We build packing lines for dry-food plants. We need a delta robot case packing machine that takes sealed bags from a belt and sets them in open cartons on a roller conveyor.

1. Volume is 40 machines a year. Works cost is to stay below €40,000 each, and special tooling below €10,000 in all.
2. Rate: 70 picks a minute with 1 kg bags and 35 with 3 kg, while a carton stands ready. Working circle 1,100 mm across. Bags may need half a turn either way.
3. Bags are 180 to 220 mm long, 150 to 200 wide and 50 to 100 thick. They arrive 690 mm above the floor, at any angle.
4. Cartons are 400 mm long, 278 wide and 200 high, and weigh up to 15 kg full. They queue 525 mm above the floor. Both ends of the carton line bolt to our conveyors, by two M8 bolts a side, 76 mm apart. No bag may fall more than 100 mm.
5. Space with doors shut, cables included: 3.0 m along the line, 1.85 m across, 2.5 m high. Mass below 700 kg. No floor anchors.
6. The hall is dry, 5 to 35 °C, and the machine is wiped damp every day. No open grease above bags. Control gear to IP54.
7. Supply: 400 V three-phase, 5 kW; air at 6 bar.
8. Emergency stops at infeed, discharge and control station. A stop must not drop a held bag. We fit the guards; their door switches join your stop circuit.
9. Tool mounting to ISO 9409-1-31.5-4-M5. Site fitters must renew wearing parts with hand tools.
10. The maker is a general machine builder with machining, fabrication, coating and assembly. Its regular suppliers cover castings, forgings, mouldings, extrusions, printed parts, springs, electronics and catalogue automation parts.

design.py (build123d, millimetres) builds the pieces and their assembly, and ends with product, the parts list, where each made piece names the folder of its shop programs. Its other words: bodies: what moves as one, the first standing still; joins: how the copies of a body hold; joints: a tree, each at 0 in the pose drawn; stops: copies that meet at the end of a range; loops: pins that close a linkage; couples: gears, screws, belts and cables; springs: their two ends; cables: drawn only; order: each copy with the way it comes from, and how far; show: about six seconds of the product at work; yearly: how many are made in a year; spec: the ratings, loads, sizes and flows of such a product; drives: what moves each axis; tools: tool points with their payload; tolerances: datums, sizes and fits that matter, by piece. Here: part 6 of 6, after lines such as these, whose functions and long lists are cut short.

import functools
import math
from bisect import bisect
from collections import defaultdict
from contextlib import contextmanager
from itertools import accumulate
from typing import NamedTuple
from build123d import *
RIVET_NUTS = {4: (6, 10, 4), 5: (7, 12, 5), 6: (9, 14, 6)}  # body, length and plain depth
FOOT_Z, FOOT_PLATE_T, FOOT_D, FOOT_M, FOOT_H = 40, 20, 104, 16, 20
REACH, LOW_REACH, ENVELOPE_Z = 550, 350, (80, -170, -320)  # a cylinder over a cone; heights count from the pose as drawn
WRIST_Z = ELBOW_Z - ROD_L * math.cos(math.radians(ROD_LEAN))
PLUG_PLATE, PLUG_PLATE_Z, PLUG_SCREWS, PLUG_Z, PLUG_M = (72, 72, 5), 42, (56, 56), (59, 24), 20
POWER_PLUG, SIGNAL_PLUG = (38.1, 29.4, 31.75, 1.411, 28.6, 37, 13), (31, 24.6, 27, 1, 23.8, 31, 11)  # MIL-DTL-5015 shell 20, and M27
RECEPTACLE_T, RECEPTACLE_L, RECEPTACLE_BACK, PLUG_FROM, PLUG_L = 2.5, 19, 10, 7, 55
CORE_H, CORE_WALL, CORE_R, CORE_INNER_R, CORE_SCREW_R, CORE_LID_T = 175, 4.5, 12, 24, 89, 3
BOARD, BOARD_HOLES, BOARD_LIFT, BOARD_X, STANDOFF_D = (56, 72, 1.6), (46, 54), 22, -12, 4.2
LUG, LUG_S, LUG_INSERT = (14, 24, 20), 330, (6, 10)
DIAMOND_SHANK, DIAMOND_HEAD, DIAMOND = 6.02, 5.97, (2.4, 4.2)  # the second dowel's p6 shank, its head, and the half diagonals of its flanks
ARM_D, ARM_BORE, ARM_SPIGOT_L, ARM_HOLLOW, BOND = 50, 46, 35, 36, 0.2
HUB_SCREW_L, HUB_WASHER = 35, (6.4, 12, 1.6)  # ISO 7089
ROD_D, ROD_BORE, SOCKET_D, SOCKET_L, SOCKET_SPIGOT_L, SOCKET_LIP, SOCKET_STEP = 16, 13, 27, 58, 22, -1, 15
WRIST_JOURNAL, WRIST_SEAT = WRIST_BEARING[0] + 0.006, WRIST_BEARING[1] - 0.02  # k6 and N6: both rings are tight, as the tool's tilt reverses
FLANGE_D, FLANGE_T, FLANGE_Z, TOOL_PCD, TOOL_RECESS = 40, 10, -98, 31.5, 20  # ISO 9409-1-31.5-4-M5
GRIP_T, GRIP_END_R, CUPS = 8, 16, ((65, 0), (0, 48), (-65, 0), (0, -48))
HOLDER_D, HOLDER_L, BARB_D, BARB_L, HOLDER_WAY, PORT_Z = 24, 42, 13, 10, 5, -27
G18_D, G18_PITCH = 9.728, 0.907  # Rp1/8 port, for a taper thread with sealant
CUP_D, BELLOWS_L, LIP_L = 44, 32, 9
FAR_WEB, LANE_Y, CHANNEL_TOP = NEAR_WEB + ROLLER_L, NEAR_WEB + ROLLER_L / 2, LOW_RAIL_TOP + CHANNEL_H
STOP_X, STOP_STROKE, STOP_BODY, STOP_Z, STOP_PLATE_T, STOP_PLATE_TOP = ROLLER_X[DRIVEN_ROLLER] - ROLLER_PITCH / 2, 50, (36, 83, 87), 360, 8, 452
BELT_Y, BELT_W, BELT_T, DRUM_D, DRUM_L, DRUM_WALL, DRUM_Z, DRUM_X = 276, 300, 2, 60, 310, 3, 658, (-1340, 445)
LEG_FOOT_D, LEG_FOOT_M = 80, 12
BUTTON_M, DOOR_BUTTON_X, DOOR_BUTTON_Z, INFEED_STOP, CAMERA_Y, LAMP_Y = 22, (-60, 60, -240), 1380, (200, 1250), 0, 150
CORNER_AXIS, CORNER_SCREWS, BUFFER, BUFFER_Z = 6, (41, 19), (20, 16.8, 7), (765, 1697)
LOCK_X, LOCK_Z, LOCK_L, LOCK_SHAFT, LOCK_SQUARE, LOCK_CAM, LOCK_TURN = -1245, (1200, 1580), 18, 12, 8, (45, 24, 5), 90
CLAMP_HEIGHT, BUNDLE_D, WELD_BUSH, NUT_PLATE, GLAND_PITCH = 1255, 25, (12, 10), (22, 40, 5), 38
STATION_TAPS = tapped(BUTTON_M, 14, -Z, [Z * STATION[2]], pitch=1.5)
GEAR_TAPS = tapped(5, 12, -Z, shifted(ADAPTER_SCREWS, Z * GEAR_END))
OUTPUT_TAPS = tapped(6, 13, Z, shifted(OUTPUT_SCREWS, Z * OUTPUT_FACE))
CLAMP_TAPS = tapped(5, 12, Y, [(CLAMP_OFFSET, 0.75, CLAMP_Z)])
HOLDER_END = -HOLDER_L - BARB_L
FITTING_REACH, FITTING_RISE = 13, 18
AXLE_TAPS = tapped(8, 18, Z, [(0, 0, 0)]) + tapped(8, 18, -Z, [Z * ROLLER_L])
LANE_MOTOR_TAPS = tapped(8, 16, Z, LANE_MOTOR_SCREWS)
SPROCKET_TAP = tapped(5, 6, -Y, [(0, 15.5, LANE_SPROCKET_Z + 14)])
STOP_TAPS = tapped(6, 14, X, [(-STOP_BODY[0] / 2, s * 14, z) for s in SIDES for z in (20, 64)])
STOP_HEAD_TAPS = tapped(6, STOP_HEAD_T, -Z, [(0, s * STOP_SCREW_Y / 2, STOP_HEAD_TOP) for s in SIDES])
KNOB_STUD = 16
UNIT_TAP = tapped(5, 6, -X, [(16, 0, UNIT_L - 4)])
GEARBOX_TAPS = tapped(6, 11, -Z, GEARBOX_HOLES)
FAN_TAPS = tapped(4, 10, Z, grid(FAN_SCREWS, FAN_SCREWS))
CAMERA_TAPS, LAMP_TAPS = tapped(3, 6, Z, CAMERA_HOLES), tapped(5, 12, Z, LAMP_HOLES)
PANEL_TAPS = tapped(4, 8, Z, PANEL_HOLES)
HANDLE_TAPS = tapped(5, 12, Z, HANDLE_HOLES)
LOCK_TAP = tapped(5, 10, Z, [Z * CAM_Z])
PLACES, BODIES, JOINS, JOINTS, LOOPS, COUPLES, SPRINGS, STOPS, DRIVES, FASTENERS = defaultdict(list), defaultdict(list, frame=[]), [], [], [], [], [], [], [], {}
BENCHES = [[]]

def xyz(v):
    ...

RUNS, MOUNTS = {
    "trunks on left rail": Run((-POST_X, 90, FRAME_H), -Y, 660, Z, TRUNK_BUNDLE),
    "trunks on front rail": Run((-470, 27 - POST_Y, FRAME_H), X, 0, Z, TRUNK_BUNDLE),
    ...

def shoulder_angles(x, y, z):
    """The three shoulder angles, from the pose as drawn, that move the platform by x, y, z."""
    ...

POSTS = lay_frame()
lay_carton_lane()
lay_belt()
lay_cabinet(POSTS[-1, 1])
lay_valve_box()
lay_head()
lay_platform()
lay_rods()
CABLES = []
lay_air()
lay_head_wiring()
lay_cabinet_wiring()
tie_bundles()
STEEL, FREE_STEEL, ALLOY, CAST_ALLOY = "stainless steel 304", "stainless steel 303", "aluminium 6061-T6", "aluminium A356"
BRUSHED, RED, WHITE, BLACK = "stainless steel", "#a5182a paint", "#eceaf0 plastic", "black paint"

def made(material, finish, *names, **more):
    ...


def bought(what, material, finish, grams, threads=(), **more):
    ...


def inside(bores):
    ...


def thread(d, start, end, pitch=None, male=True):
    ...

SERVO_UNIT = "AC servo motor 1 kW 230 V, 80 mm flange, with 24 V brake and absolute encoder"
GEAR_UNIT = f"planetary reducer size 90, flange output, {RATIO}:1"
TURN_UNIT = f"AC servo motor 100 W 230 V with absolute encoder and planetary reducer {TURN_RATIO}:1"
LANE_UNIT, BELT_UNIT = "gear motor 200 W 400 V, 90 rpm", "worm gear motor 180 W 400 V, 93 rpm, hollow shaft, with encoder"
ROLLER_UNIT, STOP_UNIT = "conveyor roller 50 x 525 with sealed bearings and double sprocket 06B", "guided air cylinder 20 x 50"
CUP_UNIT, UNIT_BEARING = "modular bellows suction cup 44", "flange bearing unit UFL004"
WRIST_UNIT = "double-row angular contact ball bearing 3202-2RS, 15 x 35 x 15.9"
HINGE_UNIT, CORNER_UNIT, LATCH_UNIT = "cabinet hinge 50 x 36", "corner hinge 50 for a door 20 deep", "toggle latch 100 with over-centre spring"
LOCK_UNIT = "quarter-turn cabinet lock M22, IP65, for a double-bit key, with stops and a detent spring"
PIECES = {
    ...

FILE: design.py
    **made("FR4", "green plastic", "Brake board"),
    **made(FREE_STEEL, BRUSHED, "Cover sleeve"),
    "Frame foot pad": bought("levelling foot M16 x 104", "PA6-GF30", "black plastic", 170),
    "Frame foot stud": bought("levelling foot M16 x 104", STEEL, BRUSHED, 150, thread(FOOT_M, 7, 90)),
    "Stand foot pad": bought("levelling foot M12 x 80", "PA6-GF30", "black plastic", 100),
    "Stand foot stud": bought("levelling foot M12 x 80", STEEL, BRUSHED, 85, thread(LEG_FOOT_M, 7, 90)),
    "Rail tie": bought("cable tie 4.8 x 500", "PA6", "white plastic", None, flexible=True),
    "Trunk tie": bought("cable tie 4.8 x 500", "PA6", "white plastic", None, flexible=True),
    **{f"Bundle tie {d}": bought("cable tie 4.8 x 160", "PA6", "white plastic", None, flexible=True) for d in sorted({stretch.d for stretch in RUNS.values()})},
    "Tie mount": bought("weld-on cable tie mount 20 x 10", STEEL, BRUSHED, None),
    "Motor tie": bought("cable tie 4.8 x 250", "PA6", "black plastic", None, flexible=True),
    "Rod tie": bought("cable tie 4.8 x 120", "PA6", "white plastic", None, flexible=True),
    "Arm tie": bought("cable tie 4.8 x 250", "PA6", "white plastic", None, flexible=True),
    "Hose tie": bought("cable tie 4.8 x 120", "PA6", "white plastic", None, flexible=True),
    "Stop station": bought("button box IP66 for one 22 mm button, with cable gland", "PC", "yellow plastic", 120, inside(STATION_TAPS)),
    "Door buffer": {"bought": f"FOOT {BUFFER[0]}x{BUFFER[2]}"},
    "Door catch": bought("magnetic door catch", STEEL, BRUSHED, 30),
    "Roller axle": bought(ROLLER_UNIT, STEEL, BRUSHED, 470, inside(AXLE_TAPS)),
    "Roller": bought(ROLLER_UNIT, STEEL, BRUSHED, 1050),
    "Roller chain": bought("roller chain 06B, 34 links", STEEL, "blackened steel", 130),
    "Drive chain": bought("roller chain 06B, 60 links", STEEL, "blackened steel", 230),
    "Drive sprocket": bought("sprocket 06B, 14 teeth, bore 15 with keyway", "steel C45", "blackened steel", 130, inside(SPROCKET_TAP)),
    "Lane gearmotor": bought(LANE_UNIT, "aluminium A380", "grey paint", 6200, inside(LANE_MOTOR_TAPS)),
    "Lane motor shaft": bought(LANE_UNIT, "steel C45", "steel", 280),
    "Stop cylinder": bought(STOP_UNIT, ALLOY, "aluminium", 520, inside(STOP_TAPS)),
    "Stop piston": bought(STOP_UNIT, STEEL, BRUSHED, 420, inside(STOP_HEAD_TAPS)),
    "Star knob": bought("star knob 36, stud M6 x 16", STEEL, BRUSHED, 45, thread(6, 0, KNOB_STUD)),
    "Belt": bought("polyurethane conveyor belt 300 x 2, with plastic hinge lacing", "TPU", "#1668b8 plastic", 2600),
    "Belt gearmotor": bought(BELT_UNIT, "aluminium A380", "grey paint", 5400, inside(GEARBOX_TAPS)),
    "Belt motor sleeve": bought(BELT_UNIT, "steel C45", "steel", 350),
    "Drum key": bought("parallel key DIN 6885 A 5 x 5 x 30", "steel C45", "steel", 6),
    "Flange bearing": bought(UNIT_BEARING, STEEL, BRUSHED, 170),
    "Flange bearing ring": bought(UNIT_BEARING, "stainless steel 420", BRUSHED, 70, inside(UNIT_TAP)),
    "Tail inner ring": {"bought": "BEARING 6002"},
    "Tail outer ring": {"bought": "BEARING 6002"},
    "Photocell": bought("diffuse photoelectric sensor M12, 24 V", "brass C360", "dark grey plastic", 25, thread(12, -12, 28, 1)),
    "Sensor nut": {"bought": "ISO4035 M12x1"},
    "Grommet": bought("rubber grommet 40", "rubber EPDM", "black rubber", 6),
    "Cable entry": bought("membrane cable entry plate 63, IP65, ten leads", "rubber EPDM", "grey rubber", 25),
    "Door gasket": bought("self-adhesive hollow door seal 12 x 23, cut to length", "rubber EPDM", "black rubber", 200),
    "Earth lug": bought("ring terminal M5 for the earth wire", "copper", "tin", None),
    "Toothed washer": bought("toothed lock washer DIN 6798 A 5.3", STEEL, BRUSHED, None),
    "Mains inlet": bought("panel inlet IEC 60309, 400 V 16 A, five poles, flange 75", "PA6 V0", "red plastic", 150),
    "Cable clamp": bought("rubber-lined cable clamp 25", STEEL, BRUSHED, 16),
    "Weld bush": bought("welding bush M5, 12 x 10", STEEL, BRUSHED, None, thread(5, WELD_BUSH[1], 0, male=False)),
    **{f"Rivet nut M{m}": bought(f"blind rivet nut M{m}, knurled, flush head", STEEL, BRUSHED, None, thread(m, -plain, -length, male=False)) for m, (_, length, plain) in RIVET_NUTS.items()},
    "Blanking plug": bought("blanking plug 16", "PA6", "black plastic", 1),
    "Cable gland": bought("cable gland M20 x 1.5", "brass C360", "nickel", 35, thread(PLUG_M, 0, -9, 1.5)),
    "Air inlet": bought("push-in bulkhead union M20 x 1.5", "brass C360", "nickel", 40, thread(PLUG_M, 0, -9, 1.5)),
    "Connector": bought("flange receptacle MIL-DTL-5015 20-27, keyed, 14 contacts of 13 A (22 A peak) at 500 V", ALLOY, "nickel", 35, thread(POWER_PLUG[2], RECEPTACLE_L, PLUG_FROM, POWER_PLUG[3])),
    "Power plug": bought("cable plug MIL-DTL-5015 20-27, keyed, 14 contacts, with cable clamp", ALLOY, "nickel", 70, thread(POWER_PLUG[2], PLUG_FROM, RECEPTACLE_L, POWER_PLUG[3], False)),
    "Signal connector": bought("flange receptacle M27, keyed, 26 signal contacts", "brass C360", "nickel", 55, thread(SIGNAL_PLUG[2], RECEPTACLE_L, PLUG_FROM, SIGNAL_PLUG[3])),
    "Signal plug": bought("screened cable plug M27, keyed, 26 signal contacts, with cable clamp", "brass C360", "nickel", 110, thread(SIGNAL_PLUG[2], PLUG_FROM, RECEPTACLE_L, SIGNAL_PLUG[3], False)),
    "Gland nut": bought("lock nut M20 x 1.5", "brass C360", "nickel", 7, thread(PLUG_M, 0, 4, 1.5, False)),
    "Panel nut": bought("lock nut M22 x 1.5", "brass C360", "nickel", 8, thread(BUTTON_M, 0, 4, 1.5, False)),
    "Camera": bought("industrial camera 24 V 3 W with lens", ALLOY, BLACK, 160, inside(CAMERA_TAPS)),
    "Lamp": bought("LED bar lamp 24 V 10 W", ALLOY, "white paint", 380, inside(LAMP_TAPS)),
    "Fan": bought("filter fan 24 V 5 W, IP54", "PBT-GF30 V0", "black plastic", 300, inside(FAN_TAPS)),
    "Outlet filter": bought("outlet filter 120 with mat, IP54", "PC-ABS V0", "black plastic", 90, inside(FAN_TAPS)),
    "Mounting rail": bought("DIN rail TH35-7.5, cut to length", "galvanised steel DX51D", "zinc steel", 200),
    "Servo drive": bought("servo drive 230 V 1 kW, 17 A peak, with safe torque off, brake relay and braking resistor", "PC-ABS V0", "dark grey plastic", 1300),
    "Turn drive": bought("servo drive 230 V 100 W, 3 A peak, with safe torque off", "PC-ABS V0", "dark grey plastic", 900),
    "Inverter": bought("frequency inverter 400 V 0.4 kW", "PC-ABS V0", "dark grey plastic", 1100),
    "Terminal row": bought("32 terminal blocks with earth terminals, 4 mm2", "PA6 V0", "grey plastic", 420),
    "Breaker": bought("circuit breaker 400 V C16, 3 poles", "PA6 V0", "white plastic", 350),
    "Inverter breaker": bought("circuit breaker 400 V C4, 3 poles", "PA6 V0", "white plastic", 350),
    "Drive breaker": bought("circuit breaker 230 V C10, 1 pole", "PA6 V0", "white plastic", 120),
    "Small breaker": bought("circuit breaker 230 V C4, 1 pole", "PA6 V0", "white plastic", 120),
    "Fuse row": bought("eight fuse terminals 24 V with 2 A fuses 5 x 20", "PA6 V0", "black plastic", 130),
    "Screen clamp": bought("screen clamp with strain relief, for the mounting rail", "galvanised steel DX51D", "zinc steel", 60),
    "Mains filter": bought("mains filter 400 V 16 A, three phases and neutral", ALLOY, "aluminium", 700),
    "Contactor": bought("contactor 400 V 18 A, coil 24 V", "PA6 V0", "grey plastic", 480),
    "Safety relay": bought("safety relay 24 V, two channels, with instant contacts and contacts delayed 0.3 s", "PA6 V0", "yellow plastic", 340),
    "Power supply": bought("power supply 230 V to 24 V 10 A", ALLOY, "aluminium", 800),
    "Controller": bought("motion controller 24 V 20 W with inputs, outputs and an encoder input", "PC-ABS V0", "dark grey plastic", 900),
    "Touch panel": bought("touch panel 7 inch 24 V 6 W", "PC-ABS V0", "dark grey plastic", 600, inside(PANEL_TAPS)),
    "Stop button": bought("emergency stop switch 22 mm, two contacts", "PA6 V0", "red plastic", 70, thread(BUTTON_M, 0, -14, 1.5)),
    "Reset button": bought("push button 22 mm, one contact", "PA6 V0", "blue plastic", 40, thread(BUTTON_M, 0, -14, 1.5)),
    "Main switch": bought("main switch 400 V 25 A, 22 mm mounting", "PA6 V0", "red plastic", 150, thread(BUTTON_M, 0, -14, 1.5)),
    "Hinge wall leaf": bought(HINGE_UNIT, "zinc", BLACK, 30),
    "Hinge door leaf": bought(HINGE_UNIT, "zinc", BLACK, 22),
    "Corner wall leaf": bought(CORNER_UNIT, "zinc", BLACK, 55),
    "Corner door leaf": bought(CORNER_UNIT, "zinc", BLACK, 28),
    "Lock housing": bought(LOCK_UNIT, "stainless steel 316", BRUSHED, 45, thread(BUTTON_M, 0, -LOCK_L, 1.5)),
    "Lock insert": bought(LOCK_UNIT, "stainless steel 316", BRUSHED, 20, inside(LOCK_TAP)),
    "Lock cam": bought("cam 45 with ramps, for a quarter-turn lock", STEEL, BRUSHED, 22),
    "Hatch handle": bought("bow handle 100, tapped M5", STEEL, BRUSHED, 140, inside(HANDLE_TAPS)),
    "Latch base": bought(LATCH_UNIT, STEEL, BRUSHED, 30),
    "Latch lever": bought(LATCH_UNIT, STEEL, BRUSHED, 60),
    "Latch keeper": bought("toggle latch keeper", STEEL, BRUSHED, 7),
    "Filter regulator": bought("air filter regulator G1/4 with shut-off valve and pressure switch", "aluminium A380", "grey paint", 550),
    "Dump valve": bought("safety exhaust valve 24 V 3 W, open to the air without current, IP65", ALLOY, "aluminium", 400),
    "Valve island": bought("solenoid valve island 24 V 3 W, IP65, two stations, one with a regulator, and a bus node with inputs and outputs", ALLOY, "aluminium", 550),
    "Ejector bank": bought("bank of four multi-stage vacuum ejectors of 200 l/min, each with supply and blow-off valve, filter and vacuum switch 24 V, IP65", "PBT-GF30", "black plastic", 1500),
    "Reducer housing": bought(GEAR_UNIT, "alloy steel 42CrMo4", "steel", 2500, inside(GEAR_TAPS)),
    "Reducer output": bought(GEAR_UNIT, "alloy steel 42CrMo4", "steel", 1000, inside(OUTPUT_TAPS)),
    "Reducer input": bought(GEAR_UNIT, "alloy steel 42CrMo4", "steel", 300, inside(CLAMP_TAPS)),
    "Servo housing": bought(SERVO_UNIT, ALLOY, BLACK, 750),
    "Servo stator": bought(SERVO_UNIT, "electrical steel M270-35A", "copper", 1050),
    "Servo rotor": bought(SERVO_UNIT, "steel C45", "steel", 950),
    "Servo front bearing": bought(SERVO_UNIT, "bearing steel 100Cr6", "steel", 105),
    "Servo rear bearing": bought(SERVO_UNIT, "bearing steel 100Cr6", "steel", 45),
    "Servo brake": bought(SERVO_UNIT, "steel C45", BLACK, 650),
    "Servo encoder": bought(SERVO_UNIT, ALLOY, "aluminium", 70),
    "Servo cap": bought(SERVO_UNIT, "PBT-GF30", "black plastic", 80),
    "Brake button": {"bought": "SWITCH push"},
    "Board spacer": {"bought": f"STANDOFF M3x{CORE_LID_T + BOARD_LIFT}"},
    "Arm tube": bought(f"carbon fibre tube {ARM_D} x {ARM_BORE}, cut to length", "carbon fibre", "black plastic", 135),
    "Rod tube": bought(f"carbon fibre tube {ROD_D} x {ROD_BORE}, cut to length", "carbon fibre", "black plastic", 80),
    "Wrist inner ring": bought(WRIST_UNIT, "bearing steel 100Cr6", "steel", 20),
    "Wrist outer ring": bought(WRIST_UNIT, "bearing steel 100Cr6", "steel", 46),
    "Circlip": bought("circlip DIN 471 15 x 1", "spring steel", "blackened steel", 1, flexible=True),
    "Turn motor": bought(TURN_UNIT, ALLOY, BLACK, 260),
    "Turn rotor": bought(TURN_UNIT, "steel C45", "steel", 90),
    "Turn gear": bought(TURN_UNIT, ALLOY, "aluminium", 230),
    "Turn shaft": bought(TURN_UNIT, "alloy steel 42CrMo4", "steel", 80),
    "Diamond pin": bought(f"diamond locating pin 6 p6 x 20, head {DIAMOND_HEAD}, hardened and ground", "stainless steel 420", BRUSHED, 3.5),
    "Turn key": bought("parallel key DIN 6885 A 3 x 3 x 20", "steel C45", "steel", 1.4),
    "Turn encoder": bought(TURN_UNIT, "PBT-GF30", "grey plastic", 70),
    "Elbow fitting": bought("push-in swivel elbow R1/8 with thread sealant, for 8 mm tube", "PBT-GF30", "black plastic", 12, thread(G18_D, 0, -6, G18_PITCH)),
    "Cup bellows": bought(CUP_UNIT, "silicone", "#d2461e rubber", 12),
    "Cup lip": bought(CUP_UNIT, "silicone", "#1e6fb4 rubber", 5),
    "Hub screw": {"bought": f"ISO4762 M6x{HUB_SCREW_L} class 12.9, zinc flake", "finish": "zinc steel"},
    "Hub washer": {"bought": "ISO7089 M6 300 HV, zinc flake", "finish": "zinc steel"},
    "Hanger washer": {"bought": "ISO7089 M12 A2", "finish": BRUSHED},
    "Lug insert": {"bought": f"INSERT M5x{LUG_INSERT[1]}"},
    "Nut M4": {"bought": "ISO4032 M4"},
    "Nut M6": {"bought": "ISO4032 M6"},
    "Lock nut M4": {"bought": "ISO10511 M4"},
    "Lock nut M8": {"bought": "ISO10511 M8"},
    "Thin nut M12": {"bought": "ISO4035 M12"},
    "Thin nut M16": {"bought": "ISO4035 M16"},
    **{piece: {"bought": standard, "finish": BRUSHED} for piece, standard in FASTENERS.items()},
}

# One cycle: down on a bag, up, across with a half turn, down into the carton, and home; the clamp holds the next carton while the full one leaves.
PICK, DROP = (-150, BELT_Y), (0, LANE_Y)
SHOW = [
    {"move": {**shoulder_angles(*PICK, -40), "belt": 360, "lane motor": 360, "carton stop": STOP_STROKE}, "seconds": 1},
    {"move": {**shoulder_angles(*PICK, -165), "belt": 540}, "seconds": 0.6},
    {"move": {**shoulder_angles(*PICK, 40), "belt": 720}, "seconds": 0.6},
    {"move": {**shoulder_angles(*DROP, 40), "turn": 180, "belt": 1080}, "seconds": 1},
    {"move": {**shoulder_angles(*DROP, ENVELOPE_Z[-1]), "belt": 1350, "carton clamp": STOP_STROKE / 2}, "seconds": 0.8},
    {"move": {**shoulder_angles(*DROP, 20), "belt": 1620, "carton stop": 0}, "seconds": 0.8},
    {"move": {**shoulder_angles(0, 0, 0), "turn": 0, "belt": 2160, "lane motor": 900}, "seconds": 1.2},
    {"move": {"belt": 2340, "lane motor": 1080, "carton stop": STOP_STROKE, "carton clamp": 0}, "seconds": 0.4},
]

CUP_MOUTH = Vector(*CUPS[0], WRIST_Z + FLANGE_Z - GRIP_T + HOLDER_END + 1)

product = {
    "name": "Delta robot case packer",
    "yearly": 40,
    "pieces": PIECES,
    "bodies": dict(BODIES),
    # Screws, set screws and ball studs between metal pieces go in with medium threadlocker, unless a nut locks them. None is used on the covers' screws,
    "joins": JOINS,
    # The shoulders move together. The controller keeps the platform in a cylinder 1100 across and 250 high, over a cone 150 high that narrows to 700,
    # where the cups are 47 above the rollers. That stays clear of the poses in which arm and rod stretch straight; no rod swings more than 40 sideways.
    # Within 50 of the envelope's rim it allows 20 m/s2 with 1 kg and 10 with 3 kg: a rod then carries 360 N at most, and its springs hold it to 540 or more.
    # A rod that a collision throws off bends its studs with 220 MPa at most, against a yield of 600.
    "joints": sorted(JOINTS, key=lambda joint: (joint["on"] == "platform", joint["moves"] == "platform")),
    "loops": LOOPS,
    "couples": COUPLES,
    "springs": SPRINGS,
    "stops": STOPS,
    "drives": DRIVES,
    # Bags of 1 kg go at 70 a minute: with 0.15 s to grip and let go, the hardest-worked shoulder gives 73 N m rms, 172 at the peak and 575 degrees a second.
    # The cups hold the full payload at 35 a minute.
    "tools": [{"on": "Gripper plate-1", "at": [0, 0, round(WRIST_Z + FLANGE_Z - GRIP_T - HOLDER_L - BELLOWS_L - LIP_L)], "payload_kg": 3}],
    # 400 V three-phase, 16 A, in 2.5 mm2: inlet plug, terminal row, main switch, breaker, mains filter, both contactors; all terminals are finger-safe.
    # Earth: terminal row to screws of their own on gear plate, door, belt conveyor and frame; through the trunk to pedestal and motors.
    # Branches, in 1.5 mm2: a C10 and a phase for each shoulder drive (230 V, 17 A peak), a C4 for the turn drive (3 A peak),
    # a three-pole C4 for both inverters (400 V, 1.3 A each), and ahead of the contactors a C4 for the power supply.
    # 24 V, 10 A: power supply to fuse row, 5 A in all. Each 2 A fuse has a branch of its own, and none carries more than 55 per cent of its rating:
    # touch panel 0.25; valve island with ejectors 0.6, by a separate supply terminal of the controller's valve port; one spare.
    # Terminal row: 5 mains, 5 neutral, 6 earth, 6 of 0 V and 10 spare. No motor or encoder core lands on it.
    # Shoulder motors (5.5 A, 16 A peak) and turn motor (1 A): drives 1 to 4, screen clamp, black trunk (14 x 1 mm2), upper plug (13 of 14 contacts), one lead each.
    # Encoders (4 cores each): the same drives, screen clamp, grey trunk, lower plug (21 of 26 contacts, with the brakes' 5), one lead each.
    # Brakes (0.35 A each): relay contacts of drives 1 to 3, grey trunk, brake board, which quenches each coil at 33 V; each release button bridges its drive.
    # Belt and lane motors: inverters 2 and 1, black leads through the tunnel. The belt's encoder has a grey lead of its own to the controller.
    # and reads their vacuum switches and the pressure switch, by two grey leads. Fan: fuse row.
    # Stop buttons (door, cabinet's infeed wall, outer face of the rear right post): in series, two channels to the safety relay. It at once drops the dump valve, which vents carton stop and clamp,
    # and has the drives brake on their path; 0.3 s later it drops safe torque off, brakes and both contactors, until the reset button is pressed.
    # That is on the cabinet's door, 585 outside the frame and behind the cabinet, where the cell is in view and nobody inside it can reach.
    # The machine has no guards of its own; the switches of the buyer's guard doors go in series with the stop buttons.
    "cables": CABLES,
    "order": BENCHES[0],
    "tolerances": {
        "Spindle": {"features": [{"at": [WRIST_JOURNAL / 2, 0, 0], "size": [-0.006, 0.006], "ra": 0.8}]},
        "Platform": {"features": [{"at": [WRIST_SEAT / 2, 0, 0], "size": "JS6", "ra": 0.8}]},
    },
    "show": SHOW,
    "spec": {"grams": 550000, "volts": 400, "watts": 5000, "flows": [{"of": "air", "bar": 0.8, "in": xyz(CUP_MOUTH), "out": xyz(CUP_MOUTH + Vector(HOLDER_D / 2 + FITTING_REACH, 0, HOLDER_L + BARB_L + PORT_Z)), "bore": 4}]},
}
